Hand-over after visiting the mosquito-control district

The district and four neighbours are tendering jointly for radio-controlled tracked mist sprayers that also mow. Crews now cut ditch banks and mist them with larvicide on foot, on slippery slopes and inside the drift. The framework covers 300 machines a year.

What the tender asks:
- Carry at least 30 litres of mix, up to 35 kg.
- Throw mist 3 m. Aim it 80 degrees to either side by radio, and by hand from level to 40 degrees up.
- Mow a swath of at least 450 mm, with the cutting height set by radio from 30 to 110 mm.
- Climb a 1 in 3 bank with a full tank, and reach 3 km/h on the level.
- Press on wet ground with no more than 15 kPa.
- Pass a 1.1 m gate. Stay within 1.5 m long and 1.2 m high with the spray head in any position.
- Weigh no more than 220 kg empty, for the crews' van ramps.
- Work six hours away from the mains; refuelling is allowed.
- Obey an operator 50 m away. If the radio link is lost, everything stops, and the blade stands still within 5 s.
- Live outdoors: rain, wet grass, chemical drift, full sun, 0 to 40 °C.
- Wearing parts must be ordinary catalogue items, because the districts' own depots do the repairs.

Our maker is a sheet-metal and welding shop with its own lathes. It has no deep-drawing press, and two fitters build each machine.

## Design

**What the bank asks of the machine**

I take 190 kg empty, so 225 kg or 2,210 N with a full tank. On a 1 in 3 bank (18.4 degrees) the slope pulls with 2,210 x 0.316 = 698 N. Rolling resistance of a tenth of the weight adds 210 N, so the tracks must push with about 910 N.

The tender names tracks, and the ground pressure bears it out. Four wheels with contact patches of 120 x 100 mm would press with 2,210 / 0.048 = 46 kPa. Two rubber tracks, 150 wide with 716 between end axles, press with 2,210 / 0.215 = 10.3 kPa.

**Petrol for the blade, electricity for the rest**

Tracks, fan and pump take up to 1.6 kW, and I allow 1.1 kW for the blade. Batteries alone would have to give that 2.7 kW for six hours, or 16 kWh. At 150 Wh/kg that is 108 kg of lithium cells. Without engine, generator and lead batteries the machine weighs about 158 kg, so it would reach 266 kg and miss the ramp limit.

A 4 kW vertical-shaft engine therefore turns the blade directly and a 1,500 W generator by V-belt. Two 12 V, 20 Ah batteries buffer the 24 V supply. Tracks, fan and pump at rated load take 48 + 15 + 3.5 = 66.5 A against the generator's 54 A. The batteries lend 12.5 A, or 1.7 Ah during the eight minutes that a tank lasts.

Two things are given up. At full output the generator takes about 1.85 kW from the engine, which leaves the blade some 7 N m at 2,800 rpm. There is also no clutch, so the blade turns whenever the engine runs, even during spraying. A radio-switched blade clutch, whose own brake sets without current, must go in under the crank pulley, so that crews can fill, aim and spray with the blade at rest. Its depth under the deck, its current and the engine's running without the blade's inertia have to be worked out.

**Tank in front, fan behind**

A fan on top of the tank would be 206 mm higher than one over the control box. Tilted up 45 degrees it would reach 1,217 mm, over the limit. So the tank lies flat over the engine, 540 x 372 x 203, and the fan stands on a post on the rear control box, where it reaches 1,011 mm. Level, its mouth passes 19 mm above the box, which leaves 4 mm over the radio's flat aerial.

The hull is 620 wide and welded from S235 sheet and tube. The deck hangs between its walls, with the tracks outside.

**Track drives**

Each track runs in a triangle round a ten-tooth sprocket and three nylon wheels on sealed 6204 bearings. The cords run at a radius of 95.5 mm, so a gearmotor's 45 N m gives 471 N, and the pair gives 942 N against the 910 N needed. At 93 rpm the machine makes 3.4 km/h.

Turning on level grass with a friction of 0.6 takes 0.6 x 2,210 x 0.716 / 4 = 237 N m. That is 303 N per track, or 40 N m with rolling resistance. Turning on the bank needs about 72 N m, within the 110 N m peak. Spring brakes close when power drops; on the bank each must hold 698 x 0.0955 / 2 = 33 N m at its sprocket, which has still to be specified.

**Raising the deck**

Deck, engine and generator weigh about 46 kg. Four bell cranks with 140 mm arms carry them and keep them level; tie rods couple front and rear. Two actuators push on 70 mm arms, so each needs about 450 N of its 1,000 N. A swing of 23 degrees either way gives cuts from 20 to 130 mm and uses 54.7 of the 55 mm stroke. The screws lock themselves.

The blade is 500 long, of 42CrMo4 hardened to 44 HRC. Its middle is raised 20 mm, so the centre bolt's head runs 9 mm above the cut. Chains guard the rear; a slit rubber flap and a bar guard the front.

**Aiming the mist**

A worm gearmotor rides in the head, and its pinion walks round a gear fixed to the post. It gives 14 N m at 26 degrees a second. On the bank, an 8.7 kg head with its mass 204 mm off the post needs 8.7 x 9.81 x 0.204 x 0.316 = 5.5 N m. The worm holds the head without a brake. A clamp lever sets the tilt.

Somebody will lean on the duct. With 300 N at 410 mm and the head's own 17 N m the post sees 140 N m, which is 291 MPa in its 17 mm bearing seat. That rules out S235, so the post is S355. The two 6003 bearings, 40 mm between centres, then carry 3.5 kN each, over their static rating of 3.25 kN, so larger bearings or a longer hub must go in. The 2.28 mm roof under the post still has to be proved with this load, and the duct kept off the aerial. Pushed sideways, the duct loads the swivel with 123 N m against its 22 N m peak, so the post gear needs a slipping hub, and the head's stop and angle sensor must then act on the post itself.

**Air and liquid**

A 300 W motor turns a four-bladed rotor with about 5.5 mm clearance in a 280 mm throat. Its fixed shaft is hollow, so the feed pipe passes through it and carries the nozzles in the air stream. Four swirl nozzles of 1.3 mm give about 4 L/min at 5 bar; the pump is rated for 5 L/min and 8 bar.

The inlet slots open about 0.019 m², just under a third of the throat's free area, and throttle the fan. With three slots side by side in each group, the widest would be 26 mm and let fingers reach the blades. So each group has six inner and eight outer slots, none wider than 7.8 mm.

A guard with 8 mm gaps, laser-cut from 2.28 mm stainless sheet, closes the mouth. It is welded to the spray arms behind the nozzle tips, out of the spray, and leaves about 0.048 m² open. Slots and guard are both more than 25 mm from the rotor, where ISO 13857 asks for 20 mm behind slots of up to 8 mm.

**Making 300 a year**

Most of the hull and deck is laser-cut, folded and welded in jigs, which needs no press tools. The duct is spun, since we can't draw it. The tank is rotationally moulded in HDPE. The rotor's twisted blades justify an injection mould, and each rotor is balanced on its reamed seat. Plain steel is powder coated or zinc plated, and the blade and gears are blackened; the wetted fittings are stainless, brass or plastic.

Bearings, belt, batteries, actuators, pump, valve and hose parts are bought to common sizes. The tracks, engine and motors are bought too.

**Leads, hoses and stopping**

Cables leave the box through sealing grommets, and those for lift, pump and lamps follow the side rails. Loops allow for the deck's lift and for the head's swivel and tilt. Losing the radio, or pressing the latching stop button, drops the relays, closes the track brakes and releases a spring brake on the flywheel. The button also keeps everything off until the green button is pressed.

**Building and servicing**

The hull is welded and coated first. Electrics, track motors, lift and wheels follow while the bay is open below. The deck is built with its engine and raised in from underneath, then the tracks go on. The two fitters need a lift table for its 46 kg, and their hours aren't worked out yet. The strapped tank comes as one unit on its shelf, and the fan head goes on last. The belt is changed through the deck once the generator is slackened and lifted, and blade and adapter are off; the valve and strainer are reached through the right rear window.

**Check against the tender**

- Tank: not shown. About 33 litres fit if the breather lets the air out freely, but only some 28 if it holds back 40 mm of water; for 30 litres it must open below 25 mm, which has still to be specified; the 35 kg load is allowed for.
- Throw of 3 m: to be tested with the mouth guard in place, with the throttled inlet as the main doubt.
- Aim: met, 90 degrees each way and 0 to 45 up.
- Swath and cutting height: met as drawn, 500 mm and 20 to 130 mm. A catalogue blade still cuts at least 460 mm; the height has to be checked again with that blade and the clutch.
- Bank: to be tested. The rated 942 N is barely above the 910 N needed, and every 10 kg that the clutch and the catalogue wheels and sprockets add takes another 40 N. At their 110 N m peak the motors give 2 x 110 / 0.0955 = 2,300 N for a short climb; their heat on a long one has to be measured. With the centre of mass taken at 400 mm it tips sideways only near 44 degrees. Grip on wet grass and the engine's oil supply on the slope are to be tested.
- Speed and ground pressure: met, 3.4 km/h and a mean of 10.3 kPa.
- Size: met, 932 wide, about 1,300 long with the head at its worst angle, 1,011 high.
- Mass: about 190 kg by estimate, without clutch and catalogue wearing parts; to be weighed with them.
- Six hours: to be tested, for fuel use and for the batteries' charge.
- Radio at 50 m, and the stop when the link is lost: to be tested.
- Blade stop: to be tested. With 0.044 kg m² turning, 6 N m needs 0.044 x 293 / 6 = 2.1 s. That is the flywheel's brake; once the clutch is in, the clutch's brake must stop the blade within the 5 s.
- Weather: sealed bearings, a panel gasket and filtered side vents; the panel's five louvres need filters too. Rain, drift, sun and the box's heat at 40 °C are to be tested.
- Catalogue wearing parts: missed in part. Bearings, belt, batteries and hoses are catalogue items, the track maker must confirm the 150 x 60 x 34 tracks as stock, and a depot can cut the front flap from stock 5 mm rubber sheet, but blade, sprockets, idler wheels and nozzles are our own spares. They must give way to a catalogue mower blade of 460 to 500 mm, the track maker's standard ten-tooth sprockets and wheels with hubs and axles to suit, and catalogue hollow-cone tips. The blade's seat on its adapter, the bores and widths of wheels and sprockets, and the thread and flow of the tips have to be worked out.

Three weak spots I don't accept: the blade turns whenever the engine runs, some wearing parts are our own, and the swivel can't bear somebody leaning on the duct. The model that follows has neither the blade clutch, nor the catalogue parts, nor the stronger swivel bearings and slipping hub yet, and all must be in before it is released.

Weak spots that stay open: the deck doesn't float, so the lowest cuts suit level ground only; it needs gauge wheels, and slots in the lift that let it rise on them, unless the districts, not asked yet, agree to that. The two-way power plugs on the control board are alike apart from their coding, and must be checked against the wiring list. The frame rail's floor and the track beam's web have to be worked out for the 110 N m peak before release, and need a look after the first stall test.

design.py (build123d, millimetres) builds the pieces and their assembly, and ends with product, the parts list, where each made piece names the folder of its shop programs. Its other words: bodies: what moves as one, the first standing still; joins: how the copies of a body hold; joints: a tree, each at 0 in the pose drawn; stops: copies that meet at the end of a range; loops: pins that close a linkage; couples: gears, screws, belts and cables; cables: drawn only; order: each copy with the way it comes from, and how far; show: about six seconds of the product at work; carries: the load of its use; yearly: how many are made in a year; spec: the ratings, loads, sizes and flows of such a product; drives: what moves each axis; tools: tool points with their payload. Part 1 of 4:

FILE: design.py
"""Tracked radio-controlled mist sprayer. x to the right, y forward from the control box's rear face, z up from the floor."""

import math
from functools import cache

from build123d import *


SIDES = (-1, 1)  # left, right
CUT = Mode.SUBTRACT
X, Y, Z = Vector(1, 0, 0), Vector(0, 1, 0), Vector(0, 0, 1)

# ---- Stock gauges, and the inside bend radius of each
T_THIN, T_NOSE, T_BOX, T_DECK, T_SHELF, T_WALL = 1.52, 1.9, 2.28, 2.66, 3.04, 3.42
T_ARM, T_PLATE, T_LEVER, T_HEAVY = 4.76, 6.35, 7.94, 9.53
BEND = {T_THIN: 1.6, T_NOSE: 2.5, T_BOX: 2.5, T_DECK: 3, T_SHELF: 4, T_WALL: 4, T_ARM: 6, T_LEVER: 15}
# Tubes: width, height, wall, corner radius
RAIL_TUBE = (38.1, 76.2, 3, 5)  # the wall struts stand under its floor
FRONT_TUBE = (*RAIL_TUBE[:2], 1.9, 4)
CROSS_TUBE = (38.1, 38.1, 1.9, 4)
POST_TUBE = (25.4, 25.4, 1.5, 3)
BORDER_TUBE = (15.875, 15.875, 1.5, 2.5)
HOUSING_TUBE = (101.6, 38.1, 5, 8)
CLEAR = {3: 3.4, 4: 4.5, 5: 5.5, 6: 6.6, 8: 9, 10: 11}
PITCH = {3: 0.5, 4: 0.7, 5: 0.8, 6: 1, 8: 1.25, 10: 1.5}
CLINCH = {4: (5.4, 7.9, 2), 5: (6.4, 8.7, 2), 6: (8.7, 11, 4)}  # self-clinching nuts: hole, body, height
PLAY = 0.6  # end play of levers and pins

# ---- Hull
HALF, TOP = 310, 485
INSIDE = HALF - T_WALL
BOX_BOTTOM, BOX_DEPTH = 262, 130
BOX_INNER_Y = BOX_DEPTH - T_BOX
BOX_FLOOR = BOX_BOTTOM + T_BOX
BOX_MID = (BOX_BOTTOM + TOP) / 2
LEG_Y, LEG_BOTTOM = 60, 148
SKIRT_BOTTOM, SKIRT_HALF, SKIRT_FLARE = 70, 214, 23  # about the middle roller; it ends short of the inner tensioners
RAIL_Y0, RAIL_BOTTOM = 335, 250
NOSE_Y0, NOSE_END, NOSE_Y1, NOSE_Z = 840, 845, 930, 425
RAIL_Y1 = NOSE_Y1 - T_NOSE - FRONT_TUBE[0]
RAIL_Z = RAIL_BOTTOM + RAIL_TUBE[1] / 2
RAIL_INSIDE = INSIDE - RAIL_TUBE[0]
REAR_CROSS_Y = 106
TOP_RAIL_Y1 = 830
TOP_RAIL_Z = TOP - POST_TUBE[1] / 2
REAR_WINDOW = [(350, 385), (350, 452), (545, 452), (545, 385)]
FRONT_WINDOW = [(570, 332), (570, 452), (840, 452), (885, 422), (885, 332)]
VENT_AT, VENT_SLOTS = (72, 395), 12
LAMP_X, LAMP_Z, LAMP_SCREWS = 190, 378, 54
SHELF_Y0, SHELF_LIP, SHELF_LIP_HALF, SHELF_SKIRT = 410, 21, 238, 27
SHELF_TOP, SHELF_STEP = TOP + T_SHELF, TOP - 4  # the walls step down under the shelf's bends
SHELF_BOLT_Y, NUT_ROOM = (470, 630, 790), 12.5
SHELF_GAP, SHELF_SLOT = 1.6, 11  # each skirt clears the hull by a washer, and its bolts lie in slots

# ---- Control box
OPENING_HALF = INSIDE - POST_TUBE[0]
OPENING_HALF_HIGH = (TOP - BOX_BOTTOM) / 2 - T_BOX - BORDER_TUBE[1]
PANEL_Y, PANEL_GAP = 8, 1.5
PANEL_BACK = PANEL_Y + T_THIN
PANEL_SCREW_X, PANEL_SCREW_Z = (-237, 0, 237), 83
PANEL_LEDGE, PANEL_EAR, LEDGE_CORNER = 8, (26, 17), 8  # a battery passes between the ears
PANEL_GASKET, GASKET_SQUEEZED, GASKET_INSET = 3, 2, 0.5  # foam
VENT_MAT, DRAIN_D, DRAINS_AT = (84, 5), 8, [(x, 32) for x in (-265, 0, 265)]
LOUVRE, LOUVRE_X, LOUVRE_TOP, LOUVRE_PITCH, LOUVRES = (78, 12, 5), -128, 34, 21, 5
PANEL_HOLE, UPPER_ROW, LOWER_ROW, COLUMNS = 22.3, 37, -42, (0, 97, 204)  # IEC 60947-5-1 22 mm devices
ROCKER_CUT, METER_CUT = (12.9, 19.2), (45.5, 26.5)
BATTERY, CLAMP_X = (181, 77, 167), -87  # 12 V 20 Ah block
POLE_SPAN, POLE_WELL = 156, (26, 30, 12)  # its terminals are sunk
DEVICE_DEEP, LAMP_DEEP = 22, 18  # short types, which leave room for their leads in front of the batteries
PAD, PAD_SQUEEZED, PAD_LONG = (15, 5), 3.5, (340, 150)  # foam in front of, over and between the batteries takes up their tolerance
BATTERY_X = [CLAMP_X + s * (BATTERY[0] + PAD_SQUEEZED) / 2 for s in SIDES]
CLAMP_DOWN, CLAMP_WIDE, CLAMP_FOOT, CLAMP_LIP = 25, 30, 25, 20
CLAMP_Z, CLAMP_DEEP = BOX_FLOOR + BATTERY[2] + PAD_SQUEEZED - CLAMP_DOWN, BATTERY[1] + PAD_SQUEEZED
CLAMP_HALF = BATTERY[0] + PAD_SQUEEZED / 2 + 0.2
CLAMP_BOLT = CLAMP_HALF + 14
DRIVER, DRIVER_AT, DRIVER_SCREWS = (150, 83, 35), (196, 314), (130, 62)
BOARD, BOARD_AT, BOARD_SCREWS, STANDOFF = (160, 80, 2), (192, 401), (150, 70), 12
TERMINALS = {"supply": (-61, -33.5), "panel": (-34, -33.5), "lamps": (-9, -33.5), "receiver": (16, -34), "driver": (33, -34), "head": (54, -34),
             "lift": (-52.5, 33.5), "swivel": (-17.5, 33.5), "pump": (6, 33.5), "contactor": (29, 33.5), "engine": (52.5, 33.5)}  # upright plugs on the board
CONTACTOR_AT, FUSE_AT, FUSE_BLOCK_AT, FLOOR_SCREWS = (242, 68), (149, 70), (165, 35), 20
CONTACTOR, CONTACTOR_STUDS, MAIN_FUSE, FUSE_STUDS = (60, 44, 64), (-14, 14), (90, 30, 24), (-34, 0, 34)
RECEIVER, RECEIVER_AT, RECEIVER_SCREWS = (54, 24, 14), (152, 465), 20
AERIAL, AERIAL_AT, AERIAL_STEM = (46, 15), (215, 45), 12  # on the box's top, under the duct's sweep
GROMMET_X, GROMMET_Z, GROMMET_HOLE = (-225, 70, 225), 460, 26
SIDE_WAYS = [(-4.5, 0, 12), (6.5, -3.7, 5), (6.5, 3.7, 5)]  # x outward, z and size of each cable in a side grommet
MIDDLE_WAYS = [(-4.8, -5, 7), (4.8, -5, 7), (-3, 5, 9), (6.5, 4.5, 4)]

# ---- Running gear: rubber track 150 x 60 x 34
TRACK_X, TRACK_WIDTH, TRACK_LINKS, TRACK_PITCH = 391, 150, 34, 60
CARCASS, TREAD, CORD = 16, 14, 8
IDLER_D, IDLER_HUB, IDLER_RIM = 140, 44, 36
HORN_THICK, TRACK_FLOAT, POCKET = 14, 1.5, (12, 36)  # horns and pockets hold the track 4.5 clear of the wall
AXLE_Z = IDLER_D / 2 + CARCASS + TREAD
ROLLER_Y, IDLER_SPAN = 499, 358
AXLE_Y = (ROLLER_Y - IDLER_SPAN, ROLLER_Y, ROLLER_Y + IDLER_SPAN)
SPROCKET_Y, SPROCKET_Z, SPROCKET_TEETH, SPROCKET_TOOTH = 265, 256, 10, 15
SPROCKET_R = round(SPROCKET_TEETH * TRACK_PITCH / math.tau - CORD, 1)
SPROCKET_PCD, SPROCKET_PILOT = 66, 40
BEAM_OUT, BEAM_TOP, BEAM_LOW, BEAM_SLOT = 48, 40, 35, 12  # from the middle roller's centre
BEAM_IN = HALF - TRACK_X
STRUT_Y = (-140, 140)  # a strut inside the wall and a bulkhead in the beam carry the track's overhang to the frame rail
BEAM_BOLTS_AT = [(y + s * 32, z) for y in STRUT_Y for s in SIDES for z in (-13, 20)]
LUG_Y, LUG, PUSH_OUT = IDLER_SPAN - 58, (26, 30), 14  # a tension lug on each cheek, and its bolt's line
WHEEL_BEARING = (20, 47, 14, 28.6)  # 6204: bore, outside, width, inner ring
AXLE_SHOULDER = -IDLER_HUB / 2 - BEAM_IN - T_WALL
AXLE = [(25, AXLE_SHOULDER), (19.98, IDLER_HUB / 2 + BEAM_OUT - T_WALL - 0.2)]
AXLE_THREAD = 22
IDLER = [(64, (IDLER_HUB - IDLER_RIM) / 2), (IDLER_D, IDLER_RIM), (64, (IDLER_HUB - IDLER_RIM) / 2)]
IDLER_SEAT = (WHEEL_BEARING[1] - 0.2, WHEEL_BEARING[2])  # a press fit for nylon, still tight in the sun; the land between the seats keeps the wheel on its clamped bearings
IDLER_BORE = [IDLER_SEAT, (40, IDLER_HUB - 2 * WHEEL_BEARING[2]), IDLER_SEAT]
BEARING_SPACER = (25, 20.2, IDLER_BORE[1][1])  # outside, bore, length
AXLE_SPACER = (25, 20.2, BEAM_OUT - T_WALL - IDLER_HUB / 2)
COLLAR = (25, 10.5, 20)
GEARBOX_THICK, GEARBOX_R, GEARBOX_PILOT, GEARBOX_BOLTS, MOTOR_OFFSET = 52, 55, 45, 60, 55
DOUBLER_Z = (160, 350)  # a plate inside the wall carries the motor, from the box to the frame rail
MOTOR_FACE, MOTOR_LONG, BRAKE_LONG = INSIDE - T_PLATE, 76, 24
DRIVE_SHAFT, DRIVE_KEY = 25, (8, 7, 40)  # DIN 6885 A
SPROCKET_HUB = [(44, 30), (86, 10), (SPROCKET_PILOT - 0.1, T_HEAVY + 0.5)]
HUB_X = TRACK_X - T_HEAVY / 2 - SPROCKET_HUB[0][1] - SPROCKET_HUB[1][1]
HUB_END = HUB_X + sum(length for _, length in SPROCKET_HUB)
END_WASHER = (38, 10.5, 5)

# ---- Deck, from the blade's axis on the deck's top face
BLADE_Y, DECK_Z = 530, 160
DECK_HALF, DECK_REAR, DECK_FRONT, DECK_SKIRT, DECK_LIP, DECK_LIP_HALF = 264, -411, 369, 76, 49, 251
LIP_REAR, LIP_FRONT = DECK_REAR + 6, DECK_FRONT - 6
FLAP, FLAP_TOP, FLAP_FINGERS, FLAP_SLIT = (521, 76, 5), -10, 7, (5, 40)  # it hangs 18 below the blade and stops what that throws forward
FLAP_BOLT_Z, FLAP_STRIP = -25, (480, 22)
FLAP_BOLT_X = [(k - (FLAP_FINGERS - 1) / 2) * FLAP[0] / FLAP_FINGERS for k in range(FLAP_FINGERS)]
FOOT_BAR_D, FOOT_BAR_AT = 12.7, (320, -68)  # between the skirts, it reaches 6 below the blade and keeps a shoe out
CHAINS, CHAIN_PITCH, CHAIN_ROD_AT, CHAIN_ROD = 19, 27, (-392, -37), (6, 550)
LINK_WIRE, LINK_PITCH, LINK_WIDTH = 4, 22, 17
CHAIN_SPACER, END_SPACER = (6.2, 9, 22), (6.2, 9, 16)
ROD_LUG_X = 3.5 * CHAIN_PITCH  # these two gaps between chains hold a lug and a short spacer
CHAIN_GAPS = [x for k in range(CHAINS - 1) if abs(x := (k - (CHAINS - 2) / 2) * CHAIN_PITCH) != ROD_LUG_X]
PLINTH_HALF, PLINTH_HIGH, PLINTH_FOOT, PLINTH_Y = 138, 40, 30, (-375, 130)
PLINTH_BOLT_X, PLINTH_BOLT_Y = 157, (-295, -100, 100)
COVER_TOP, COVER_Y, COVER_SCREW_Y, COVER_SCREW_Z = 240, (-365, -225), (-345, -245), 21
ENGINE_PCD, ENGINE_BOLT_ANGLES, CRANK, CRANK_KEY = 203, (90, 210, 330), 22.225, (4.76, 4.76, 63.5)
CRANK_LONG, CRANK_THREAD = 80.2, (9.525, 1.058, 30)  # mower shaft 7/8 x 3-5/32 in, tapped 3/8-24 UNF
BRAKE_AT = (112, -10)  # the flywheel brake's release solenoid
EXHAUST_AT, EXHAUST_SCREWS = (112, 214, 52), 24
TAILPIPE, TAILPIPE_RUNS, TAILPIPE_BEND = (25.4, 1.5), (40, 63, 50), (40, 50)  # it dips under the front cross member and ends ahead of the nose
FUEL_CAP_AT, OIL_CAP_AT = (-96, -155), (166, -150)
GENERATOR_Y, GENERATOR_SHAFT, SMALL_KEY = -295, 17, (5, 5, 14)
GENERATOR_FOOT, GENERATOR_BOLTS, NUT_BAR_WIDE = (172, 84, 8), (152, 60), 22
GENERATOR_SLIDE = (-21, 15)  # slackened from above, it slides back to tension the belt and forward to take it off
SOLENOID_AT, SOLENOID_SCREWS = (112, -295), 30
PULLEY_Z, PULLEY_WIDE, CRANK_PULLEY_D, GENERATOR_PULLEY_D = 10, 20, 106, 76
GROOVE_WIDE, GROOVE_DEEP, GROOVE_ANGLE, BELT_DEEP = 13, 12, 17, 8  # A section, ISO 4183 groove for small pulleys
BLADE_Z, BLADE_LONG, BLADE_WIDE, BLADE_EDGE, BLADE_BEVEL, BLADE_BOLTS = -68, 500, 56, 110, 30, 30
WING_LONG, WING_WIDE, WING_ANGLE, WING_BEND = 70, 30, 30, 12
BLADE_SEAT, BLADE_RISE, BLADE_OFFSET = 55, 20, 25  # the blade's middle is raised, so that its bolts ride above the cut
SEAT_Z = BLADE_Z + BLADE_RISE
ADAPTER = [(80, 10), (38, PULLEY_Z - SEAT_Z - T_ARM - 10)]

# ---- Deck lift
PIVOT_Y, ARM, ARM_ANGLE, ARM_SWING = (500, 820), 140, 7, 23
PUSH_ARM, TIE_ARM, BAR_ARM, CROSS_BAR = 70, 100, 130, (22.225, 2)
PIN_D, PIN_HEAD, PIN_HOLE, CLIP_GROOVE, CLIP_THICK = 11.95, (20, 3), 12.2, 9, 1.1  # DIN 6799 9
BUSH = (12, 16, 8, 22, 2)  # bore, outside, length, flange, flange's thickness
LEVER_SPACER = (22, 12.2, 6)
LEVER_OUT = RAIL_INSIDE - PLAY - LEVER_SPACER[2] - BUSH[4]
LEVER_IN = LEVER_OUT - T_LEVER
HANGER_OUT = LEVER_IN - BUSH[4] - PLAY
HANGER_IN = HANGER_OUT - T_PLATE
PIVOT_GRIP = INSIDE - LEVER_OUT + BUSH[2] + PLAY  # the pin's head bears on the rail, sunk in the wall
DECK_GRIP = LEVER_IN + BUSH[2] + PLAY - HANGER_IN
ROD_END = (10, 14, 28, 43)  # ISO 12240-4 K: bore, width, eye, length
TIE_X = LEVER_IN - 2 - ROD_END[1] / 2
TIE_ROD = (10, PIVOT_Y[1] - PIVOT_Y[0] - 2 * ROD_END[3] + 36)
ACTUATOR_X, ACTUATOR_Y, ACTUATOR_EYE = INSIDE - 20, 600, 20
ACTUATOR_Z = RAIL_Z + PUSH_ARM
CASE_COLLAR = ACTUATOR_X - ACTUATOR_EYE / 2 - RAIL_INSIDE - PLAY / 2
ROD_COLLAR = ACTUATOR_X - ACTUATOR_EYE / 2 - LEVER_OUT - PLAY / 2
STUD_THREAD, STUD_HEX = 22, 19.05

# ---- Tank, from the middle of its underside
TANK, TANK_Y, TANK_R, TANK_WALL = (540, 372, 203), 622, 16, 4
RECESS_TOP_D, RECESS_FLOOR_D, RECESS_DEEP, NECK_D, NECK_DOWN, FILLER_D = 280, 232, 48, 160, 12, 144
NECK_TOP, RECESS_FLOOR = TANK[2] - NECK_DOWN, TANK[2] - RECESS_DEEP
NECK, NECK_PITCH, NECK_THREAD = [(172, 3), (NECK_D, NECK_TOP - RECESS_FLOOR - 3)], 6, 13  # buttress thread, two turns
LID_D, LID_HIGH, LID_WALL, LID_DISH, LID_RIBS, LID_GASKET = 168, 30, 3, (100, 6), 12, 3
LID_TOP = NECK_TOP + GASKET_SQUEEZED + LID_WALL
OUTLET_AT, OUTLET_D, OUTLET_ANGLE = (0, 60), 20, -50  # on the middle line, so that it draws on either slope
TANK_STOP, TANK_STOP_GAP = (80, 32), 1.5
VALVE_AT, VALVE_DROP, VALVE_STUDS = (236, -102), 42, [(-20, 20), (20, -20)]  # at the right rear window
BREATHER_Z, BREATHER_D = 189, 8  # in the recess's rear flank, so that the tank fills above the recess's floor
TANK_RIB, TANK_RIB_X = (250, 44, 7), (-195, -65, 65, 195)  # in the floor
T_STRAP, STRAP_X, STRAP_WIDE, STRAP_END, STRAP_STUD = T_NOSE, 209, 42, 60, 81
EYE_THICK = 7  # DIN 444 M6
EYE_Y = TANK[1] / 2 + T_STRAP + 1.6 + EYE_THICK / 2
PUMP_AT, PUMP_STUDS = (-185, 0), (78, 50)
SUCTION_HOSE, DELIVERY_HOSE = 17, 13  # outside; bores 12 and 8
DELIVERY_BARB = (8.5, 5.5)  # outside and bore
HOSE_CLIP_X, HOSE_CLIP_Y, HOSE_CLIP_STUD = (-90, 150), -156, 16  # under the shelf
BOX_CLIP_AT = (101, 112)  # on the box's top; the hose bows freely from there to the fan
TRANSMITTER_X, TRANSMITTER_ANGLE = -12, -72

# ---- Swivel, from the post's axis
POST_Y, SWIVEL_ANGLE, SWIVEL_RANGE = 68, 5, 90
FLANGE_D, FLANGE_PCD = 104, 80
HOUSING_TOP, HOUSING_X = 698, (-34, 112)
HOUSING_BOTTOM = HOUSING_TOP - HOUSING_TUBE[1]
SWIVEL_BEARING = (17, 35, 10, 22.8)  # 6003
SWIVEL_HUB = [(44, 40), (72, 5), (42, 5)]
SWIVEL_HUB_LONG = sum(length for _, length in SWIVEL_HUB)
SWIVEL_HUB_BORE = [(34.985, SWIVEL_BEARING[2]), (30, SWIVEL_HUB_LONG - 2 * SWIVEL_BEARING[2]), (34.985, SWIVEL_BEARING[2])]
SWIVEL_HUB_Z = HOUSING_BOTTOM - SWIVEL_HUB[0][1] - SWIVEL_HUB[1][1]
SWIVEL_HUB_PCD, SWIVEL_HUB_ANGLES = 62, (60, 120, 240, 300)
SWIVEL_SPACER = (22, 17.2, SWIVEL_HUB_BORE[1][1])
MODULE, GEAR_TEETH, PINION_TEETH, GEAR_WIDE, GEAR_BOSS, GEAR_BORE, BACKLASH = 2, 31, 27, 16, 2.5, 16, 0.1
GEAR_Z = SWIVEL_HUB_Z + SWIVEL_HUB_LONG
PINION_X, PINION_HUB, PINION_BORE, PINION_KEY = MODULE * (GEAR_TEETH + PINION_TEETH) / 2, (28, 8.5), 12, (4, 4, 22)
POST_FOOT = TOP + T_PLATE
POST = [(20, 6), (38.1, SWIVEL_HUB_Z - 2 - POST_FOOT), (22, 2), (16.99, SWIVEL_HUB_LONG - 0.5), (GEAR_BORE - 0.02, GEAR_BOSS + GEAR_WIDE)]
POST_KEY, POST_THREAD = SMALL_KEY, 14
STOP_R, STOP_SLOT, STOP_SLEEVE, STOP_ANGLE = 22.5, 11, (10, 6.4, 16), SWIVEL_RANGE + 4  # the controller halts the head before its hard stop
PILOT_SLOT, SHAFT_SLOT = SWIVEL_HUB[2][0] + 0.1, 18  # open to the tube's ends: it slides over the fitted gear, and the motor slides in with its pinion
SWIVEL_MOTOR_SCREWS = [(x, y) for x in (46, 100) for y in (-15, 15)]
STAND_X, STAND_HIGH, STAND_FOOT = 40, 64, 62
STAND_SCREWS = [(x, y) for x in (62, 92) for y in (-25, 25)]
TILT_AT, TILT_ANGLE, TILT_RANGE, TILT_CLAMP_R, LEVER_SET = (15, 728), 6, (0, 45), 40, -60
COACH_HEAD, COACH_NECK, TILT_SLOT = (18, 4.5), (8, 3), 9  # ISO 8678 M8: the slot holds its square neck against the lever's turn

# ---- Fan, from the middle of the duct's back, z along the air stream
FAN_X, FAN_AHEAD, FAN_BELOW = 150, 77, 38  # x from the post's axis, the other two from the tilt pivot
DUCT_BACK_R, DUCT_THROAT_R, DUCT_MOUTH_R = 44, 140, 184
DUCT_CONE, DUCT_THROAT, DUCT_LONG, DUCT_BLEND = 60, 100, 176, 10
SLOT_GROUPS, SLOT_FIRST, SLOT_SPAN, SLOT_RIB, SLOT_RINGS, SLOT_CORNER = 6, 54, 38, 3, ((52, 86, 6), (96, 130, 8)), 1  # no slot is wider than 8, which keeps fingers off the rotor
FAN_MOTOR_PCD, FAN_MOTOR_LONG, FAN_LEAD_AT, ROTOR_PCD = 46, 75, (25, 0), 34
ROTOR_SEAT = (20, 5)  # reamed for the spigot of the motor's bell; the rotor is balanced on this seat
ROTOR_HUB, ROTOR_FLOOR, ROTOR_BLADES, ROTOR_ANGLE, ROTOR_PARTING = (54, 42), 4, 4, 79, 22
# radius, chord, pitch angle, thickness, lean
BLADE_ROWS = [(20, 34, 42, 4.2, 0), (42, 42, 39, 4, 0), (65, 58, 35, 3.7, -1), (88, 73, 32, 3.4, -2), (106, 76, 29, 3.2, -1), (120, 68, 27, 3, 1), (129, 52, 26, 2.8, 4), (133, 30, 25, 2.6, 7)]
NOZZLE_R, NOZZLE_Z, NOZZLE_FIRST, NOZZLE_LEAN = 95, 142, 84, 35
FEED_D, FEED_BORE, FEED_THREAD = 12.7, 6, 25
MANIFOLD, MANIFOLD_BACK, MANIFOLD_SEAT = (22, 32), 15, 8
MANIFOLD_Z = NOZZLE_Z - MANIFOLD_BACK
FEED_PIPE = [(10, FEED_THREAD), (FEED_D, MANIFOLD_Z + MANIFOLD_SEAT)]
SOCKET, SOCKET_BACK, NOZZLE_THREAD = (15, 25), 8, 11.5
SPRAY_ARM, SPRAY_ARM_R = (7.938, 2), (7, NOZZLE_R - 4.6)
GUARD_Z, GUARD_R = NOZZLE_Z + 4, 165  # it lies on the spray arms, and the duct's flare bears its rim when somebody pushes
GUARD_SLOTS, GUARD_SPOKES = (27, 8, 3, 12), (12, 5)  # first radius, gap, web and number; number and width
GUARD_PASS = (5, 8, 16.6, 28.6)  # where a leaning socket passes: offset, run, hole's width and pad's width
NOZZLE_HEX, NOZZLE_BORE, NOZZLE_STEM, NOZZLE_SEAL = 17.462, 6, (10, NOZZLE_THREAD), (10.2, 14, 1.5)  # stems M10 x 1; DIN 7603 A
NOZZLE_BODY = [NOZZLE_STEM, (NOZZLE_HEX / math.cos(math.pi / 6), 6), NOZZLE_STEM]
CAP_HEX = 15.875
NOZZLE_CAP = [(CAP_HEX / math.cos(math.pi / 6), 17), (11, 11)]
CAP_DRILLED, ORIFICE, ORIFICE_LONG = 13.2, 1.3, 3.5
SWIRL_CORE, SWIRL_HOLE, SWIRL_R, SWIRL_LEAN = (8.8, 3), 1, 1.9, 35  # it spins the liquid into a hollow cone: 1 L/min at 5 bar


# ---- Modelling aids

def polar(radius, angle):
    return radius * math.cos(math.radians(angle)), radius * math.sin(math.radians(angle))


def grid(wide, high, centre=(0, 0)):
    return [(centre[0] + i * wide / 2, centre[1] + j * high / 2) for i in SIDES for j in SIDES]


def facing(point, way, across=None):
    """The place at a point whose z axis runs that way."""
    return Plane(origin=point, x_dir=across, z_dir=way).location


def rod(d, z0, z1, mode=Mode.ADD):
    with Locations((0, 0, (z0 + z1) / 2)):
        Cylinder(d / 2, abs(z1 - z0), mode=mode)


def block(x0, x1, y0, y1, z0, z1, mode=Mode.ADD):
    with Locations(((x0 + x1) / 2, (y0 + y1) / 2, (z0 + z1) / 2)):
        Box(abs(x1 - x0), abs(y1 - y0), abs(z1 - z0), mode=mode)


def holes(d, places, depth=None):
    with Locations(*places):
        Hole(d / 2, depth)


def drilled(d, depth):
    """A blind hole down from z = 0, with the drill's point."""
    rod(d, -depth, 0, CUT)
    point = d / 2 / math.tan(math.radians(59))
    with Locations((0, 0, -depth - point / 2)):
        Cone(0, d / 2, point, mode=CUT)


def tapped(d, depth):
    """A blind thread down from z = 0, drilled three pitches deeper."""
    rod(d, -depth, 0, CUT)
    drilled(round(d - PITCH[d] + 0.01, 1), depth + 3 * PITCH[d])


def figure(points, plane=Plane.XY, radius=0):
    """A closed outline; a third number rounds that corner, radius all of them."""
    clockwise = sum((b[0] - a[0]) * (b[1] + a[1]) for a, b in zip(points, points[1:] + points[:1])) > 0
    with BuildSketch(plane) as sketch:
        with BuildLine():
            Polyline(*[p[:2] for p in points[::-1 if clockwise else 1]], close=True)
        make_face()
        for p in points:
            if r := p[2] if len(p) > 2 else radius:
                fillet(sketch.vertices().sort_by_distance((*p[:2], 0))[0], r)
    return sketch.sketch.face()


def bent(points, t, plane, radius=None):
    """The section of a bent sheet: points run along one face, and the metal lies to their left."""
    r, corners = radius or BEND[t], [Vector(*p) for p in points]
    ways = [(b - a).normalized() for a, b in zip(corners, corners[1:])]
    near, far = [], []
    for p, a, b in zip(corners, ways[:1] + ways, ways + ways[-1:]):
        q, turn = p + Z.cross(a + b) * t / (1 + a.dot(b)), a.cross(b).Z
        outer, inner = (r + t, r) if abs(turn) > 1e-6 else (0, 0)
        near.append((p.X, p.Y, outer if turn > 0 else inner))
        far.append((q.X, q.Y, inner if turn > 0 else outer))
    return figure(near + far[::-1], plane)


def round_of(discs, plane=Plane.XY):
    """The outline drawn tight round discs (x, y, radius), listed anticlockwise."""
    with BuildSketch(plane) as sketch:
        with BuildLine():
            for (x, y, r), start, end, (x1, y1, r1) in wraps(discs):
                CenterArc((x, y), r, start, end - start)
                Line(Vector(x, y) + polar(r, end), Vector(x1, y1) + polar(r1, end))
        make_face()
    return sketch.sketch.face()


def wraps(discs):
    """Each disc with the angles at which a band meets and leaves it, and the next disc."""
    following = discs[1:] + discs[:1]
    leave = [math.degrees(math.atan2(b[1] - a[1], b[0] - a[0]) - math.acos((a[2] - b[2]) / math.dist(a[:2], b[:2]))) for a, b in zip(discs, following)]
    return [(a, leave[k - 1], leave[k - 1] + (leave[k] - leave[k - 1]) % 360, b) for k, (a, b) in enumerate(zip(discs, following))]


def contour(steps, edge=0.5, inside=False):
    """(radius, z) along steps of (diameter, length) from z = 0; outer corners and a bore's mouths are chamfered."""
    points, z = [], 0
    for k, (d, length) in enumerate(steps):
        for end, other, way in ((z, k - 1, 1), (z + length, k + 1, -1)):
            free = not 0 <= other < len(steps)
            c = edge * free if inside else min(edge, max(d - (0 if free else steps[other][0]), 0) / 4, length / 3)
            points += [(d / 2 + (c if inside else -c), end), (d / 2, end + way * c)][::way] if c else [(d / 2, end)]
        z += length
    return points


def lathe_section(steps, bore=None, edge=0.5):
    """Half the section of a turned piece; bore is a diameter or steps."""
    length = sum(step[1] for step in steps)
    inner = contour(bore if isinstance(bore, list) else [(bore, length)], edge, True) if bore else [(0, 0), (0, length)]
    return figure(contour(steps, edge) + inner[::-1], Plane.XZ)


def keyway_depth(bore, key):
    return round(bore / 2 + key[1] / 2 + 0.1, 1)


def keyway(bore, key, length):
    block(0, keyway_depth(bore, key), -key[0] / 2, key[0] / 2, 0, length, CUT)


def key_place(shaft, key, z):
    """Where a key lies on the +x side of a shaft along z."""
    return facing((shaft / 2 - key[1] / 2 - 0.1, 0, z), X, Z)


def tube(section, length, drillings=()):
    """Rectangular tube along z."""
    wide, high, wall, r = section
    with BuildPart() as part:
        with BuildSketch():
            RectangleRounded(wide, high, r)
            RectangleRounded(wide - 2 * wall, high - 2 * wall, r - wall, mode=CUT)
        extrude(amount=length)
        for d, places, depth in drillings:
            holes(d, places, depth)
    return part.part


def pipe(d, wall, length):
    with BuildPart() as part:
        rod(d, 0, length)
        rod(d - 2 * wall, 0, length, CUT)
    return part.part


def sleeve(outside, bore, length):
    with BuildPart() as part:
        revolve(lathe_section([(outside, length)], bore, 0.3), Axis.Z)
    return part.part


def gear_outline(teeth, plane):
    """Involute teeth of 20 degrees, the first on +x."""
    pitch = MODULE * teeth / 2
    base, root, tip = pitch * math.cos(math.radians(20)), pitch - 1.25 * MODULE, pitch + MODULE
    involute = lambda r: math.tan(a := math.acos(min(base / r, 1))) - a
    half = lambda r: math.degrees((math.pi * MODULE / 2 - BACKLASH) / (2 * pitch) + involute(pitch) - involute(r))
    with BuildSketch(plane) as sketch:
        with BuildLine():
            for k in range(teeth):
                at = 360 * k / teeth
                for s in SIDES:
                    ThreePointArc(*[polar(r, at + s * half(r)) for r in (root, pitch, tip)])
                RadiusArc(polar(tip, at + half(tip)), polar(tip, at - half(tip)), tip)
                RadiusArc(polar(root, at + 360 / teeth - half(root)), polar(root, at + half(root)), root)
        make_face()
    return sketch.sketch.face()


# ---- Hull

def make_side_wall():
    """Its x and y are the robot's y and z."""
    skirt = [(ROLLER_Y + s * half, z, 12) for s in SIDES for half, z in ((SKIRT_HALF, SKIRT_BOTTOM), (SKIRT_HALF + SKIRT_FLARE, LEG_BOTTOM))[::s]]
    outline = [(0, BOX_BOTTOM), (LEG_Y, BOX_BOTTOM), (LEG_Y, LEG_BOTTOM), *skirt, (NOSE_Y0, LEG_BOTTOM, 12),
               (NOSE_Y1, RAIL_BOTTOM), (NOSE_Y1, NOSE_Z, BEND[T_NOSE] + T_NOSE), (NOSE_END, SHELF_STEP), (SHELF_Y0 - 2, SHELF_STEP), (SHELF_Y0 - 6, TOP), (0, TOP)]
    with BuildPart() as part:
        extrude(figure(outline), T_WALL)
        for window in (REAR_WINDOW, FRONT_WINDOW):
            extrude(figure(window, radius=18), T_WALL, mode=CUT)
        with BuildSketch():
            with Locations(VENT_AT), PolarLocations(27, VENT_SLOTS):
                SlotOverall(24, 5)
        extrude(amount=T_WALL, mode=CUT)
        holes(GEARBOX_PILOT + 0.3, [(SPROCKET_Y, SPROCKET_Z)])
        holes(CLEAR[8], grid(GEARBOX_BOLTS, GEARBOX_BOLTS, (SPROCKET_Y, SPROCKET_Z)))
        holes(CLEAR[10], [(ROLLER_Y + y, AXLE_Z + z) for y, z in BEAM_BOLTS_AT])
        holes(34, [(ROLLER_Y, AXLE_Z)])  # socket room for the roller's bolt
        holes(PIN_HEAD[0] + 1, [(y, RAIL_Z) for y in PIVOT_Y])
        holes(CLINCH[6][0], [(y, TOP_RAIL_Z) for y in SHELF_BOLT_Y])
    return part.part


def make_motor_doubler():
    """From the sprocket's axis."""
    rear, front = BOX_DEPTH - SPROCKET_Y, RAIL_Y0 - SPROCKET_Y
    low, high = (z - SPROCKET_Z for z in DOUBLER_Z)
    with BuildPart() as part:
        extrude(figure([(rear, low, 20), (front, low, 20), (front, high, 20), (rear, high, 20)]), T_PLATE)
        holes(GEARBOX_PILOT + 0.3, [(0, 0)])
        holes(CLEAR[8], grid(GEARBOX_BOLTS, GEARBOX_BOLTS))
    return part.part


def make_frame_rail():
    return tube(RAIL_TUBE, RAIL_Y1 - RAIL_Y0, [(PIN_HOLE, [facing((0, 0, y - RAIL_Y0), X) for y in PIVOT_Y], None)])


def make_top_rail():
    return tube(POST_TUBE, TOP_RAIL_Y1 - BOX_DEPTH, [(NUT_ROOM, [facing((POST_TUBE[0] / 2, 0, y - BOX_DEPTH), X) for y in SHELF_BOLT_Y], 5)])


def make_front_cross_member():
    return tube(FRONT_TUBE, 2 * INSIDE, [(5, [facing((0, -FRONT_TUBE[1] / 2, INSIDE), Y)], 5)])  # vent


def make_rear_cross_member():
    return tube(CROSS_TUBE, 2 * INSIDE, [(5, [facing((0, -CROSS_TUBE[1] / 2, INSIDE), Y)], 5)])  # vent


def make_rear_leg():
    return tube(POST_TUBE, BOX_BOTTOM - LEG_BOTTOM)


def make_wall_strut():
    return tube(POST_TUBE, RAIL_BOTTOM - SKIRT_BOTTOM)


def make_box_post():
    return tube(POST_TUBE, TOP - T_BOX - BOX_FLOOR, [(4, [facing((0, POST_TUBE[1] / 2, 30), Y)], 5)])  # vent


def make_box_rail():
    return tube(BORDER_TUBE, 2 * OPENING_HALF, [(4, [facing((-BORDER_TUBE[0] / 2, 0, 100), X)], 5)])  # vent


def make_box_shell():
    """Floor, front wall and top of the control box, from the middle of its lower rear edge."""
    high = TOP - BOX_BOTTOM
    wall = lambda points: [facing((x, BOX_DEPTH, z - BOX_BOTTOM), Y) for x, z in points]
    with BuildPart() as part:
        extrude(bent([(0, 0), (BOX_DEPTH, 0), (BOX_DEPTH, high), (0, high)], T_BOX, Plane.YZ), INSIDE, both=True)
        holes(CLEAR[8], [(x, POST_Y + y, high) for x, y in (polar(FLANGE_PCD / 2, 45 + 90 * k) for k in range(4))], 5)
        holes(CLEAR[5], [(x + s * FLOOR_SCREWS, y, 0) for x, y in (CONTACTOR_AT, FUSE_AT, FUSE_BLOCK_AT) for s in SIDES], 5)
        holes(GROMMET_HOLE, wall((x, GROMMET_Z) for x in GROMMET_X), 5)
        holes(CLEAR[4], wall(grid(*DRIVER_SCREWS, DRIVER_AT)), 5)
        holes(4.2, wall(grid(*BOARD_SCREWS, BOARD_AT)), 5)
        holes(CLEAR[6], wall((CLAMP_X + s * CLAMP_BOLT, CLAMP_Z) for s in SIDES), 5)
        holes(CLEAR[4], wall((RECEIVER_AT[0] + s * RECEIVER_SCREWS, RECEIVER_AT[1]) for s in SIDES), 5)
        holes(10.5, [(*AERIAL_AT, high)], 5)
        holes(5, [(*BOX_CLIP_AT, high)], 5)
        holes(DRAIN_D, DRAINS_AT, 5)
    return part.part


def panel_border(thick, inset, hole):
    """A rim round the box's opening, with an ear for each of the panel's screws."""
    wide, high = PANEL_EAR
    with BuildPart() as part:
        with BuildSketch():
            Rectangle(2 * OPENING_HALF, 2 * OPENING_HALF_HIGH)
            RectangleRounded(2 * (OPENING_HALF - PANEL_LEDGE), 2 * (OPENING_HALF_HIGH - PANEL_LEDGE), LEDGE_CORNER, mode=CUT)
            with Locations(*[(x, s * OPENING_HALF_HIGH) for x in PANEL_SCREW_X for s in SIDES]):
                RectangleRounded(wide, 2 * high, LEDGE_CORNER)
            Rectangle(2 * (OPENING_HALF - inset), 2 * (OPENING_HALF_HIGH - inset), mode=Mode.INTERSECT)
        extrude(amount=thick)
        holes(hole, [(x, s * PANEL_SCREW_Z) for x in PANEL_SCREW_X for s in SIDES])
    return part.part


def make_panel_frame():
    return panel_border(T_ARM, 0, 5)


def make_panel_gasket():
    return panel_border(PANEL_GASKET, GASKET_INSET, CLEAR[5])


def make_panel():
    long, wide, high = LOUVRE
    with BuildPart() as hood:
        extrude(figure([(-long / 2, 0), (long / 2, 0), (long / 2 - high, high), (high - long / 2, high)], Plane.XZ), wide / 2, both=True)
        extrude(figure([(-wide / 2, 0), (wide / 2, 0), (-wide / 2, high)], Plane.YZ), long, both=True, mode=Mode.INTERSECT)
    with BuildPart() as part:
        with BuildSketch():
            Rectangle(2 * (OPENING_HALF - PANEL_GAP), 2 * (OPENING_HALF_HIGH - PANEL_GAP))
            with Locations((COLUMNS[1], UPPER_ROW)):
                Rectangle(*ROCKER_CUT, mode=CUT)
            with Locations((COLUMNS[2], UPPER_ROW)):
                Rectangle(*METER_CUT, mode=CUT)
        extrude(amount=T_THIN)
        holes(PANEL_HOLE, [(COLUMNS[0], UPPER_ROW), *((x, LOWER_ROW) for x in COLUMNS)])
        holes(CLEAR[5], [(x, s * PANEL_SCREW_Z) for x in PANEL_SCREW_X for s in SIDES])
        for z, mode in ((T_THIN, Mode.ADD), (0, CUT)):
            with Locations(*[(LOUVRE_X, LOUVRE_TOP - k * LOUVRE_PITCH, z) for k in range(LOUVRES)]):
                add(hood.part, mode=mode)
    return part.part


def make_battery_clamp():
    """A hat round both batteries, with a lip over their tops; its feet lie at y = 0."""
    reach, deep = CLAMP_HALF + CLAMP_FOOT, CLAMP_DEEP
    with BuildPart() as part:
        extrude(bent([(reach, 0), (CLAMP_HALF, 0), (CLAMP_HALF, -deep), (-CLAMP_HALF, -deep), (-CLAMP_HALF, 0), (-reach, 0)], T_THIN, Plane.XY), CLAMP_WIDE / 2, both=True)
        extrude(bent([(-deep, 0), (-deep, CLAMP_DOWN), (CLAMP_LIP - deep, CLAMP_DOWN)], T_THIN, Plane.YZ), CLAMP_HALF - 8, both=True)
        holes(CLINCH[6][0], [facing((s * CLAMP_BOLT, 0, 0), Y) for s in SIDES], 5)
    return part.part


def make_control_board():
    with BuildPart() as part:
        with BuildSketch():
            Rectangle(*BOARD[:2])
        extrude(amount=BOARD[2])
        holes(3.2, grid(*BOARD_SCREWS))
    return part.part


def make_nose():
    """From the middle of its lower front edge."""
    with BuildPart() as part:
        extrude(bent([(0, 0), (0, NOSE_Z - RAIL_BOTTOM), (NOSE_END - NOSE_Y1, SHELF_STEP - RAIL_BOTTOM)], T_NOSE, Plane.YZ), INSIDE, both=True)
        holes(CLINCH[4][0], [facing((s * LAMP_X + k * LAMP_SCREWS, 0, LAMP_Z - RAIL_BOTTOM), Y) for s in SIDES for k in SIDES], 5)
        holes(8, [facing((s * LAMP_X, 0, LAMP_Z - RAIL_BOTTOM), Y) for s in SIDES], 5)
    return part.part


def make_shelf():
    """From the middle of the tank's underside."""
    rear, front, edge = SHELF_Y0 - TANK_Y, NOSE_Y0 - TANK_Y, HALF + SHELF_GAP + T_SHELF
    lip = rear - BEND[T_SHELF] - T_SHELF
    with BuildPart() as part:
        extrude(bent([(edge, -SHELF_SKIRT), (edge, 0), (-edge, 0), (-edge, -SHELF_SKIRT)], T_SHELF, Plane.XZ.offset(-front)), front - rear)
        extrude(bent([(rear + 10, 0), (lip, 0), (lip, -SHELF_LIP)], T_SHELF, Plane.YZ), SHELF_LIP_HALF, both=True)
        corners = part.edges().filter_by(Axis.Y).filter_by(lambda e: e.center().Y < rear and e.center().Z < 1 - SHELF_LIP)
        fillet(corners, 12)
        extrude(figure([(rear, -10), (rear + 20, -SHELF_SKIRT), (rear, -SHELF_SKIRT)], Plane.YZ), edge, both=True, mode=CUT)
        with BuildSketch(Plane.YZ), Locations(*[(y - TANK_Y, TOP_RAIL_Z - SHELF_TOP) for y in SHELF_BOLT_Y]):
            SlotOverall(SHELF_SLOT, CLEAR[6])
        extrude(amount=edge, both=True, mode=CUT)
        holes(CLEAR[6], grid(2 * STRAP_X, 2 * EYE_Y), 5)
        holes(5, grid(*PUMP_STUDS, PUMP_AT) + [(x, HOSE_CLIP_Y + HOSE_CLIP_STUD) for x in HOSE_CLIP_X], 5)
        holes(5, [(VALVE_AT[0] + x, VALVE_AT[1] + y) for x, y in VALVE_STUDS], 5)
        holes(54, [OUTLET_AT], 5)
    return part.part


def make_tank_stop():
    long, high = TANK_STOP
    with BuildPart() as part:
        extrude(figure([(-long / 2, 0), (long / 2, 0), (long / 2, high, 10), (-long / 2, high, 10)]), T_ARM)
    return part.part


# ---- Running gear

def make_track_beam():
    """A channel, open below; from the middle roller's centre, x outward."""
    end, fork, wheel = IDLER_SPAN + BEAM_SLOT, IDLER_SPAN - 40, IDLER_HUB / 2 + 2
    with BuildPart() as part:
        extrude(bent([(BEAM_OUT, -BEAM_LOW), (BEAM_OUT, BEAM_TOP), (BEAM_IN, BEAM_TOP), (BEAM_IN, -BEAM_LOW)], T_WALL, Plane.XZ), end + BEAM_LOW, both=True)
        with BuildSketch(Plane.YZ):
            Rectangle(2 * fork, 2 * BEAM_TOP + 2)
            with Locations((0, -2.5)):
                SlotCenterToCenter(2 * end, 2 * BEAM_LOW - 5)
        extrude(amount=-BEAM_IN, both=True, mode=Mode.INTERSECT)
        with BuildSketch(Plane.XY.offset(BEAM_TOP)):
            RectangleRounded(2 * wheel, 136, 5)
            with Locations((0, -IDLER_SPAN), (0, IDLER_SPAN)):
                RectangleRounded(2 * wheel, 160, 5)
        extrude(amount=-T_WALL, mode=CUT)
        with BuildSketch(Plane.YZ):
            Circle(10.5 / 2)
            with Locations((-IDLER_SPAN, 0), (IDLER_SPAN, 0)):
                SlotCenterToCenter(2 * BEAM_SLOT, 10.5)
        extrude(amount=-BEAM_IN, both=True, mode=CUT)
        holes(CLEAR[10], [facing((BEAM_IN, y, z), X) for y, z in BEAM_BOLTS_AT], 5)
    return part.part


def make_bulkhead():
    """Its x and y are the beam's x and z; the upper corners clear the bends."""
    inner, outer, top, corner = BEAM_IN + T_WALL, BEAM_OUT - T_WALL, BEAM_TOP - T_WALL, 6
    with BuildPart() as part:
        extrude(figure([(inner, -BEAM_LOW), (outer, -BEAM_LOW), (outer, top - corner), (outer - corner, top), (inner + corner, top), (inner, top - corner)]), T_ARM)
    return part.part


def make_tension_lug():
    out, high = LUG
    with BuildPart() as part:
        extrude(figure([(0, -high / 2), (out, -high / 2, 6), (out, high / 2, 6), (0, high / 2)]), T_HEAVY)
        holes(10, [(PUSH_OUT, 0)])
    return part.part


def make_idler():
    with BuildPart() as part:
        revolve(lathe_section(IDLER, IDLER_BORE, 1), Axis.Z)
    return part.part


def make_axle():
    with BuildPart() as part:
        revolve(lathe_section(AXLE), Axis.Z)
        with Locations(facing((0, 0, 0), -Z), (0, 0, AXLE[0][1] + AXLE[1][1])):
            tapped(10, AXLE_THREAD)
    return part.part


def make_bearing_spacer():
    return sleeve(*BEARING_SPACER)


def make_axle_spacer():
    return sleeve(*AXLE_SPACER)


def make_tension_collar():
    return sleeve(*COLLAR)


def make_end_washer():
    return sleeve(*END_WASHER)


def make_sprocket():
    rim = SPROCKET_R - 0.2
    with BuildPart() as part:
        with BuildSketch():
            Circle(rim)
            with PolarLocations(0, SPROCKET_TEETH):
                add(figure([(rim - 5, -14), (rim + SPROCKET_TOOTH, -10, 4), (rim + SPROCKET_TOOTH, 10, 4), (rim - 5, 14)]))
            for k in range(4):
                SlotArc(Edge.make_circle(61, start_angle=90 * k + 22, end_angle=90 * k + 68), 24, mode=CUT)
        extrude(amount=T_HEAVY)
        holes(SPROCKET_PILOT + 0.2, [(0, 0)])
        holes(CLEAR[8], [polar(SPROCKET_PCD / 2, 45 + 90 * k) for k in range(4)])
    return part.part


def make_sprocket_hub():
    with BuildPart() as part:
        revolve(lathe_section(SPROCKET_HUB, DRIVE_SHAFT), Axis.Z)
        keyway(DRIVE_SHAFT, DRIVE_KEY, HUB_END - HUB_X)
        holes(8, [polar(SPROCKET_PCD / 2, 45 + 90 * k) for k in range(4)])
    return part.part

# ---- Deck and lift

def make_deck():
    root = BEND[T_DECK] + T_DECK + 2
    with BuildPart() as part:
        extrude(bent([(DECK_HALF, -DECK_SKIRT), (DECK_HALF, 0), (-DECK_HALF, 0), (-DECK_HALF, -DECK_SKIRT)], T_DECK, Plane.XZ.offset(-DECK_FRONT)), DECK_FRONT - DECK_REAR)
        for y0, y1 in ((DECK_REAR, LIP_REAR + root), (LIP_FRONT - root, DECK_FRONT)):  # bend reliefs
            block(-DECK_LIP_HALF - 3, DECK_LIP_HALF + 3, y0, y1, -T_DECK, 0, CUT)
        extrude(bent([(LIP_FRONT, -DECK_LIP), (LIP_FRONT, 0), (LIP_REAR, 0), (LIP_REAR, -DECK_LIP)], T_DECK, Plane.YZ), DECK_LIP_HALF, both=True)
        holes(80, [(0, 0)])  # with the adapter drawn off, the belt is changed through here
        holes(CLEAR[8], [(s * PLINTH_BOLT_X, y) for s in SIDES for y in PLINTH_BOLT_Y])
        holes(CLEAR[6], [facing((0, *CHAIN_ROD_AT), X)])
        holes(CLEAR[6], [facing((x, LIP_FRONT, FLAP_BOLT_Z), Y) for x in FLAP_BOLT_X], 5)
    return part.part


def make_foot_bar():
    with BuildPart() as part:
        rod(FOOT_BAR_D, 0, 2 * (DECK_HALF - T_DECK))
    return part.part


def make_front_flap():
    """From the middle of its row of bolts; its lower half is slit into fingers, which let the grass in."""
    wide, high, thick = FLAP
    top, (slit, long) = FLAP_TOP - FLAP_BOLT_Z, FLAP_SLIT
    with BuildPart() as part:
        with BuildSketch():
            with Locations((0, top - high / 2)):
                Rectangle(wide, high)
            with Locations((0, top - high)), GridLocations(wide / FLAP_FINGERS, 0, FLAP_FINGERS - 1, 1):
                SlotOverall(2 * long, slit, rotation=90, mode=CUT)
        extrude(amount=thick)
        holes(CLEAR[6], [(x, 0) for x in FLAP_BOLT_X])
    return part.part


def make_flap_strip():
    with BuildPart() as part:
        with BuildSketch():
            RectangleRounded(*FLAP_STRIP, 4)
        extrude(amount=T_DECK)
        holes(CLEAR[6], [(x, 0) for x in FLAP_BOLT_X])
    return part.part


def make_tailpipe():
    """From the muffler's face; it leaves along x and steps down in y."""
    (d, wall), (angle, radius), (first, slant, last) = TAILPIPE, TAILPIPE_BEND, TAILPIPE_RUNS
    with BuildPart() as part:
        with BuildLine():
            run = Line((0, 0), (first, 0))
            for turn, long in ((-angle, slant), (angle, last)):
                bend = JernArc(run @ 1, run % 1, radius, turn)
                run = PolarLine(bend @ 1, long, direction=bend % 1)
        with BuildSketch(Plane.YZ):
            Circle(d / 2)
            Circle(d / 2 - wall, mode=CUT)
        sweep()
    return part.part


def make_exhaust_flange():
    with BuildPart() as part:
        extrude(round_of([(-EXHAUST_SCREWS, 0, 9), (0, 0, 19), (EXHAUST_SCREWS, 0, 9), (0, 0, 19)]), T_ARM)
        holes(TAILPIPE[0] + 0.3, [(0, 0)])
        holes(CLEAR[6], [(s * EXHAUST_SCREWS, 0) for s in SIDES])
    return part.part


def make_hanger():
    high = RAIL_Z + polar(ARM, ARM_ANGLE)[1] - DECK_Z
    with BuildPart() as part:
        extrude(figure([(-28, 0), (28, 0), (15, high + 16, 14), (-15, high + 16, 14)]), T_PLATE)
        holes(PIN_HOLE, [(0, high)])
    return part.part


def make_rod_lug():
    """About the chain rod's hole."""
    high = -CHAIN_ROD_AT[1] - T_DECK
    with BuildPart() as part:
        extrude(figure([(-9, -9, 7), (9, -9, 7), (20, high), (-6, high)]), T_ARM)
        holes(CLEAR[6], [(0, 0)])
    return part.part


def make_plinth():
    foot, (rear, front) = PLINTH_HALF + PLINTH_FOOT, PLINTH_Y
    middle, slide = (0, GENERATOR_Y + sum(GENERATOR_SLIDE) / 2), GENERATOR_SLIDE[1] - GENERATOR_SLIDE[0]
    section = [(foot, T_WALL), (PLINTH_HALF, T_WALL), (PLINTH_HALF, PLINTH_HIGH), (-PLINTH_HALF, PLINTH_HIGH), (-PLINTH_HALF, T_WALL), (-foot, T_WALL)]
    with BuildPart() as part:
        extrude(bent(section, T_WALL, Plane.XZ.offset(-front)), front - rear)
        with BuildSketch(Plane.XY.offset(PLINTH_HIGH)):
            Circle(50.4 / 2)
            with Locations(middle):
                SlotCenterToCenter(slide, GENERATOR_PULLEY_D + 6, rotation=90)  # the generator lifts out with its pulley
            with Locations(*grid(*GENERATOR_BOLTS, middle)):
                SlotCenterToCenter(slide, CLEAR[8], rotation=90)
        extrude(amount=-T_WALL, mode=CUT)
        holes(CLEAR[8], [polar(ENGINE_PCD / 2, a) for a in ENGINE_BOLT_ANGLES])
        holes(CLEAR[8], [(s * PLINTH_BOLT_X, y) for s in SIDES for y in PLINTH_BOLT_Y])
        holes(CLINCH[5][0], [(SOLENOID_AT[0], SOLENOID_AT[1] + s * SOLENOID_SCREWS) for s in SIDES])
        holes(CLINCH[6][0], [facing((0, y, COVER_SCREW_Z), X) for y in COVER_SCREW_Y])
    return part.part


def make_nut_bar():
    with BuildPart() as part:
        with BuildSketch():
            RectangleRounded(NUT_BAR_WIDE, GENERATOR_FOOT[1], 4)
        extrude(amount=T_HEAVY)
        holes(8, [(0, s * GENERATOR_BOLTS[1] / 2) for s in SIDES])
    return part.part


def make_generator_cover():
    half, (rear, front) = PLINTH_HALF + T_THIN, COVER_Y
    with BuildPart() as part:
        extrude(bent([(half, 12), (half, COVER_TOP), (-half, COVER_TOP), (-half, 12)], T_THIN, Plane.XZ.offset(-front)), front - rear)
        holes(CLEAR[6], [facing((0, y, COVER_SCREW_Z), X) for y in COVER_SCREW_Y])
    return part.part


def groove_section(d, deep):
    """The V of an A-section belt, about the pulley's middle plane."""
    narrow = GROOVE_WIDE / 2 - deep * math.tan(math.radians(GROOVE_ANGLE))
    return [(d / 2, -GROOVE_WIDE / 2), (d / 2, GROOVE_WIDE / 2), (d / 2 - deep, narrow), (d / 2 - deep, -narrow)]


def pulley(d, bore, key):
    with BuildPart() as part:
        revolve(lathe_section([(d, PULLEY_WIDE)], bore), Axis.Z)
        revolve(figure([(r, PULLEY_WIDE / 2 + z) for r, z in groove_section(d, GROOVE_DEEP)], Plane.XZ), Axis.Z, mode=CUT)
        keyway(bore, key, PULLEY_WIDE)
    return part.part


def make_crank_pulley():
    return pulley(CRANK_PULLEY_D, CRANK, CRANK_KEY)


def make_generator_pulley():
    return pulley(GENERATOR_PULLEY_D, GENERATOR_SHAFT, SMALL_KEY)


def make_blade_adapter():
    with BuildPart() as part:
        revolve(lathe_section(ADAPTER, CRANK), Axis.Z)
        keyway(CRANK, CRANK_KEY, ADAPTER[0][1] + ADAPTER[1][1])
        holes(8, [(0, s * BLADE_BOLTS) for s in SIDES])
    return part.part


def blade_blank():
    """The bar lies along y and turns clockwise; each trailing edge carries a wing."""
    tip, edge = BLADE_LONG / 2, BLADE_WIDE / 2
    knee = edge + (WING_BEND + T_ARM) * math.tan(math.radians(WING_ANGLE / 2)) + 1
    out, up = polar(WING_WIDE, WING_ANGLE)
    foot = BLADE_SEAT + BLADE_RISE / math.tan(math.radians(BLADE_OFFSET))
    underside = [(-tip, 0), (-foot, 0), (-BLADE_SEAT, BLADE_RISE), (BLADE_SEAT, BLADE_RISE), (foot, 0), (tip, 0)]
    with BuildPart() as part:
        extrude(bent(underside, T_ARM, Plane.YZ, WING_BEND), edge, both=True)
        for turn in (0, 180):
            plane = Plane.XZ.rotated((0, 0, turn)).offset(tip - WING_LONG - 8)
            extrude(bent([(0, 0), (knee, 0), (knee + out, up)], T_ARM, plane, WING_BEND), WING_LONG)
        holes(9.8, [(0, 0)])
        holes(CLEAR[8], [(0, s * BLADE_BOLTS) for s in SIDES])
    return part.part


def make_blade():
    tip, edge, run = BLADE_LONG / 2, BLADE_WIDE / 2, T_ARM / math.tan(math.radians(BLADE_BEVEL))
    with BuildPart() as part:
        add(blade_blank())
        for turn in (0, 180):
            plane = Plane.XZ.rotated((0, 0, turn)).offset(tip - BLADE_EDGE)
            extrude(figure([(-edge, 0), (run - edge, T_ARM), (-edge, T_ARM)], plane), BLADE_EDGE, mode=CUT)
    return part.part


def lever(top, drillings):
    """A bell crank about its pivot: the deck's arm runs to -x, the other one up."""
    with BuildPart() as part:
        extrude(round_of([(0, 0, 22), (-ARM, 0, 17)]), T_LEVER)
        extrude(round_of([(0, 0, 22), (0, top, 19)]), T_LEVER)
        fillet(part.edges().filter_by(Axis.Z).sort_by_distance((-22, 22, T_LEVER / 2))[0], 20)
        holes(BUSH[1], [(0, 0), (-ARM, 0)])
        for d, y in drillings:
            holes(d, [(0, y)])
    return part.part


def make_front_lever():
    return lever(BAR_ARM, [(10.2, PUSH_ARM), (10.2, TIE_ARM), (CROSS_BAR[0] + 0.3, BAR_ARM)])


def make_rear_lever():
    return lever(TIE_ARM, [(10.2, TIE_ARM)])


def make_cross_bar():
    return pipe(*CROSS_BAR, 2 * LEVER_OUT)


def make_actuator_lug():
    """About the stud's hole."""
    down = ACTUATOR_Z - RAIL_Z
    with BuildPart() as part:
        extrude(figure([(-26, -down), (26, -down), (14, 15, 13), (-14, 15, 13)]), T_LEVER)
        holes(10.2, [(0, 0)])
    return part.part


def pin_steps(grip):
    return [PIN_HEAD, (PIN_D, grip + CLIP_THICK + 3)]


def stud_steps(collar):
    return [(10, STUD_THREAD), (STUD_HEX / math.cos(math.pi / 6), collar), (PIN_D, ACTUATOR_EYE + PLAY + CLIP_THICK + 3)]


def grooved(steps):
    """A pin with an E-clip's groove 3 short of its end."""
    end = sum(length for _, length in steps) - 3
    with BuildPart() as part:
        revolve(lathe_section(steps), Axis.Z)
        revolve(figure([(r, z) for r, z in ((CLIP_GROOVE / 2, end - CLIP_THICK), (PIN_D, end - CLIP_THICK), (PIN_D, end + 0.05), (CLIP_GROOVE / 2, end + 0.05))], Plane.XZ), Axis.Z, mode=CUT)
    return part.part


def make_pivot_pin():
    return grooved(pin_steps(PIVOT_GRIP))


def make_deck_pin():
    return grooved(pin_steps(DECK_GRIP))


def actuator_stud(collar):
    """Its collar is the hexagon of the bar, for a 19 spanner."""
    with BuildPart() as part:
        add(grooved(stud_steps(collar)))
        with BuildSketch():
            RegularPolygon(STUD_HEX / 2, 6, major_radius=False)
        extrude(amount=sum(length for _, length in stud_steps(collar)), mode=Mode.INTERSECT)
    return part.part


def make_case_stud():
    return actuator_stud(CASE_COLLAR)


def make_rod_stud():
    return actuator_stud(ROD_COLLAR)


def make_lever_spacer():
    return sleeve(*LEVER_SPACER)


# ---- Tank

def tank_body(wall=0):
    """The tank's outside, or with a wall the room in it."""
    wide, deep, high = TANK
    floor, lean = high - RECESS_DEEP - wall, math.atan2((RECESS_TOP_D - RECESS_FLOOR_D) / 2, RECESS_DEEP)
    flank = lambda z: RECESS_FLOOR_D / 2 + (z - high + RECESS_DEEP) * math.tan(lean) + wall / math.cos(lean)
    recess = [(0, floor), (flank(floor), floor, 10 + wall), (flank(high - wall), high - wall, 10 - wall),
              (RECESS_TOP_D / 2 + 20, high - wall), (RECESS_TOP_D / 2 + 20, high + 10), (0, high + 10)]
    with BuildPart() as part:
        block(wall - wide / 2, wide / 2 - wall, wall - deep / 2, deep / 2 - wall, wall, high - wall)
        fillet(part.edges(), TANK_R - wall)
        revolve(figure(recess, Plane.XZ), Axis.Z, mode=CUT)
        with BuildSketch(), Locations(*[(x, 0) for x in TANK_RIB_X]):
            SlotCenterToCenter(TANK_RIB[0], TANK_RIB[1] + 2 * wall * math.sqrt(2), rotation=90)
        extrude(amount=TANK_RIB[2] + wall, taper=45, mode=CUT)
    return part.part
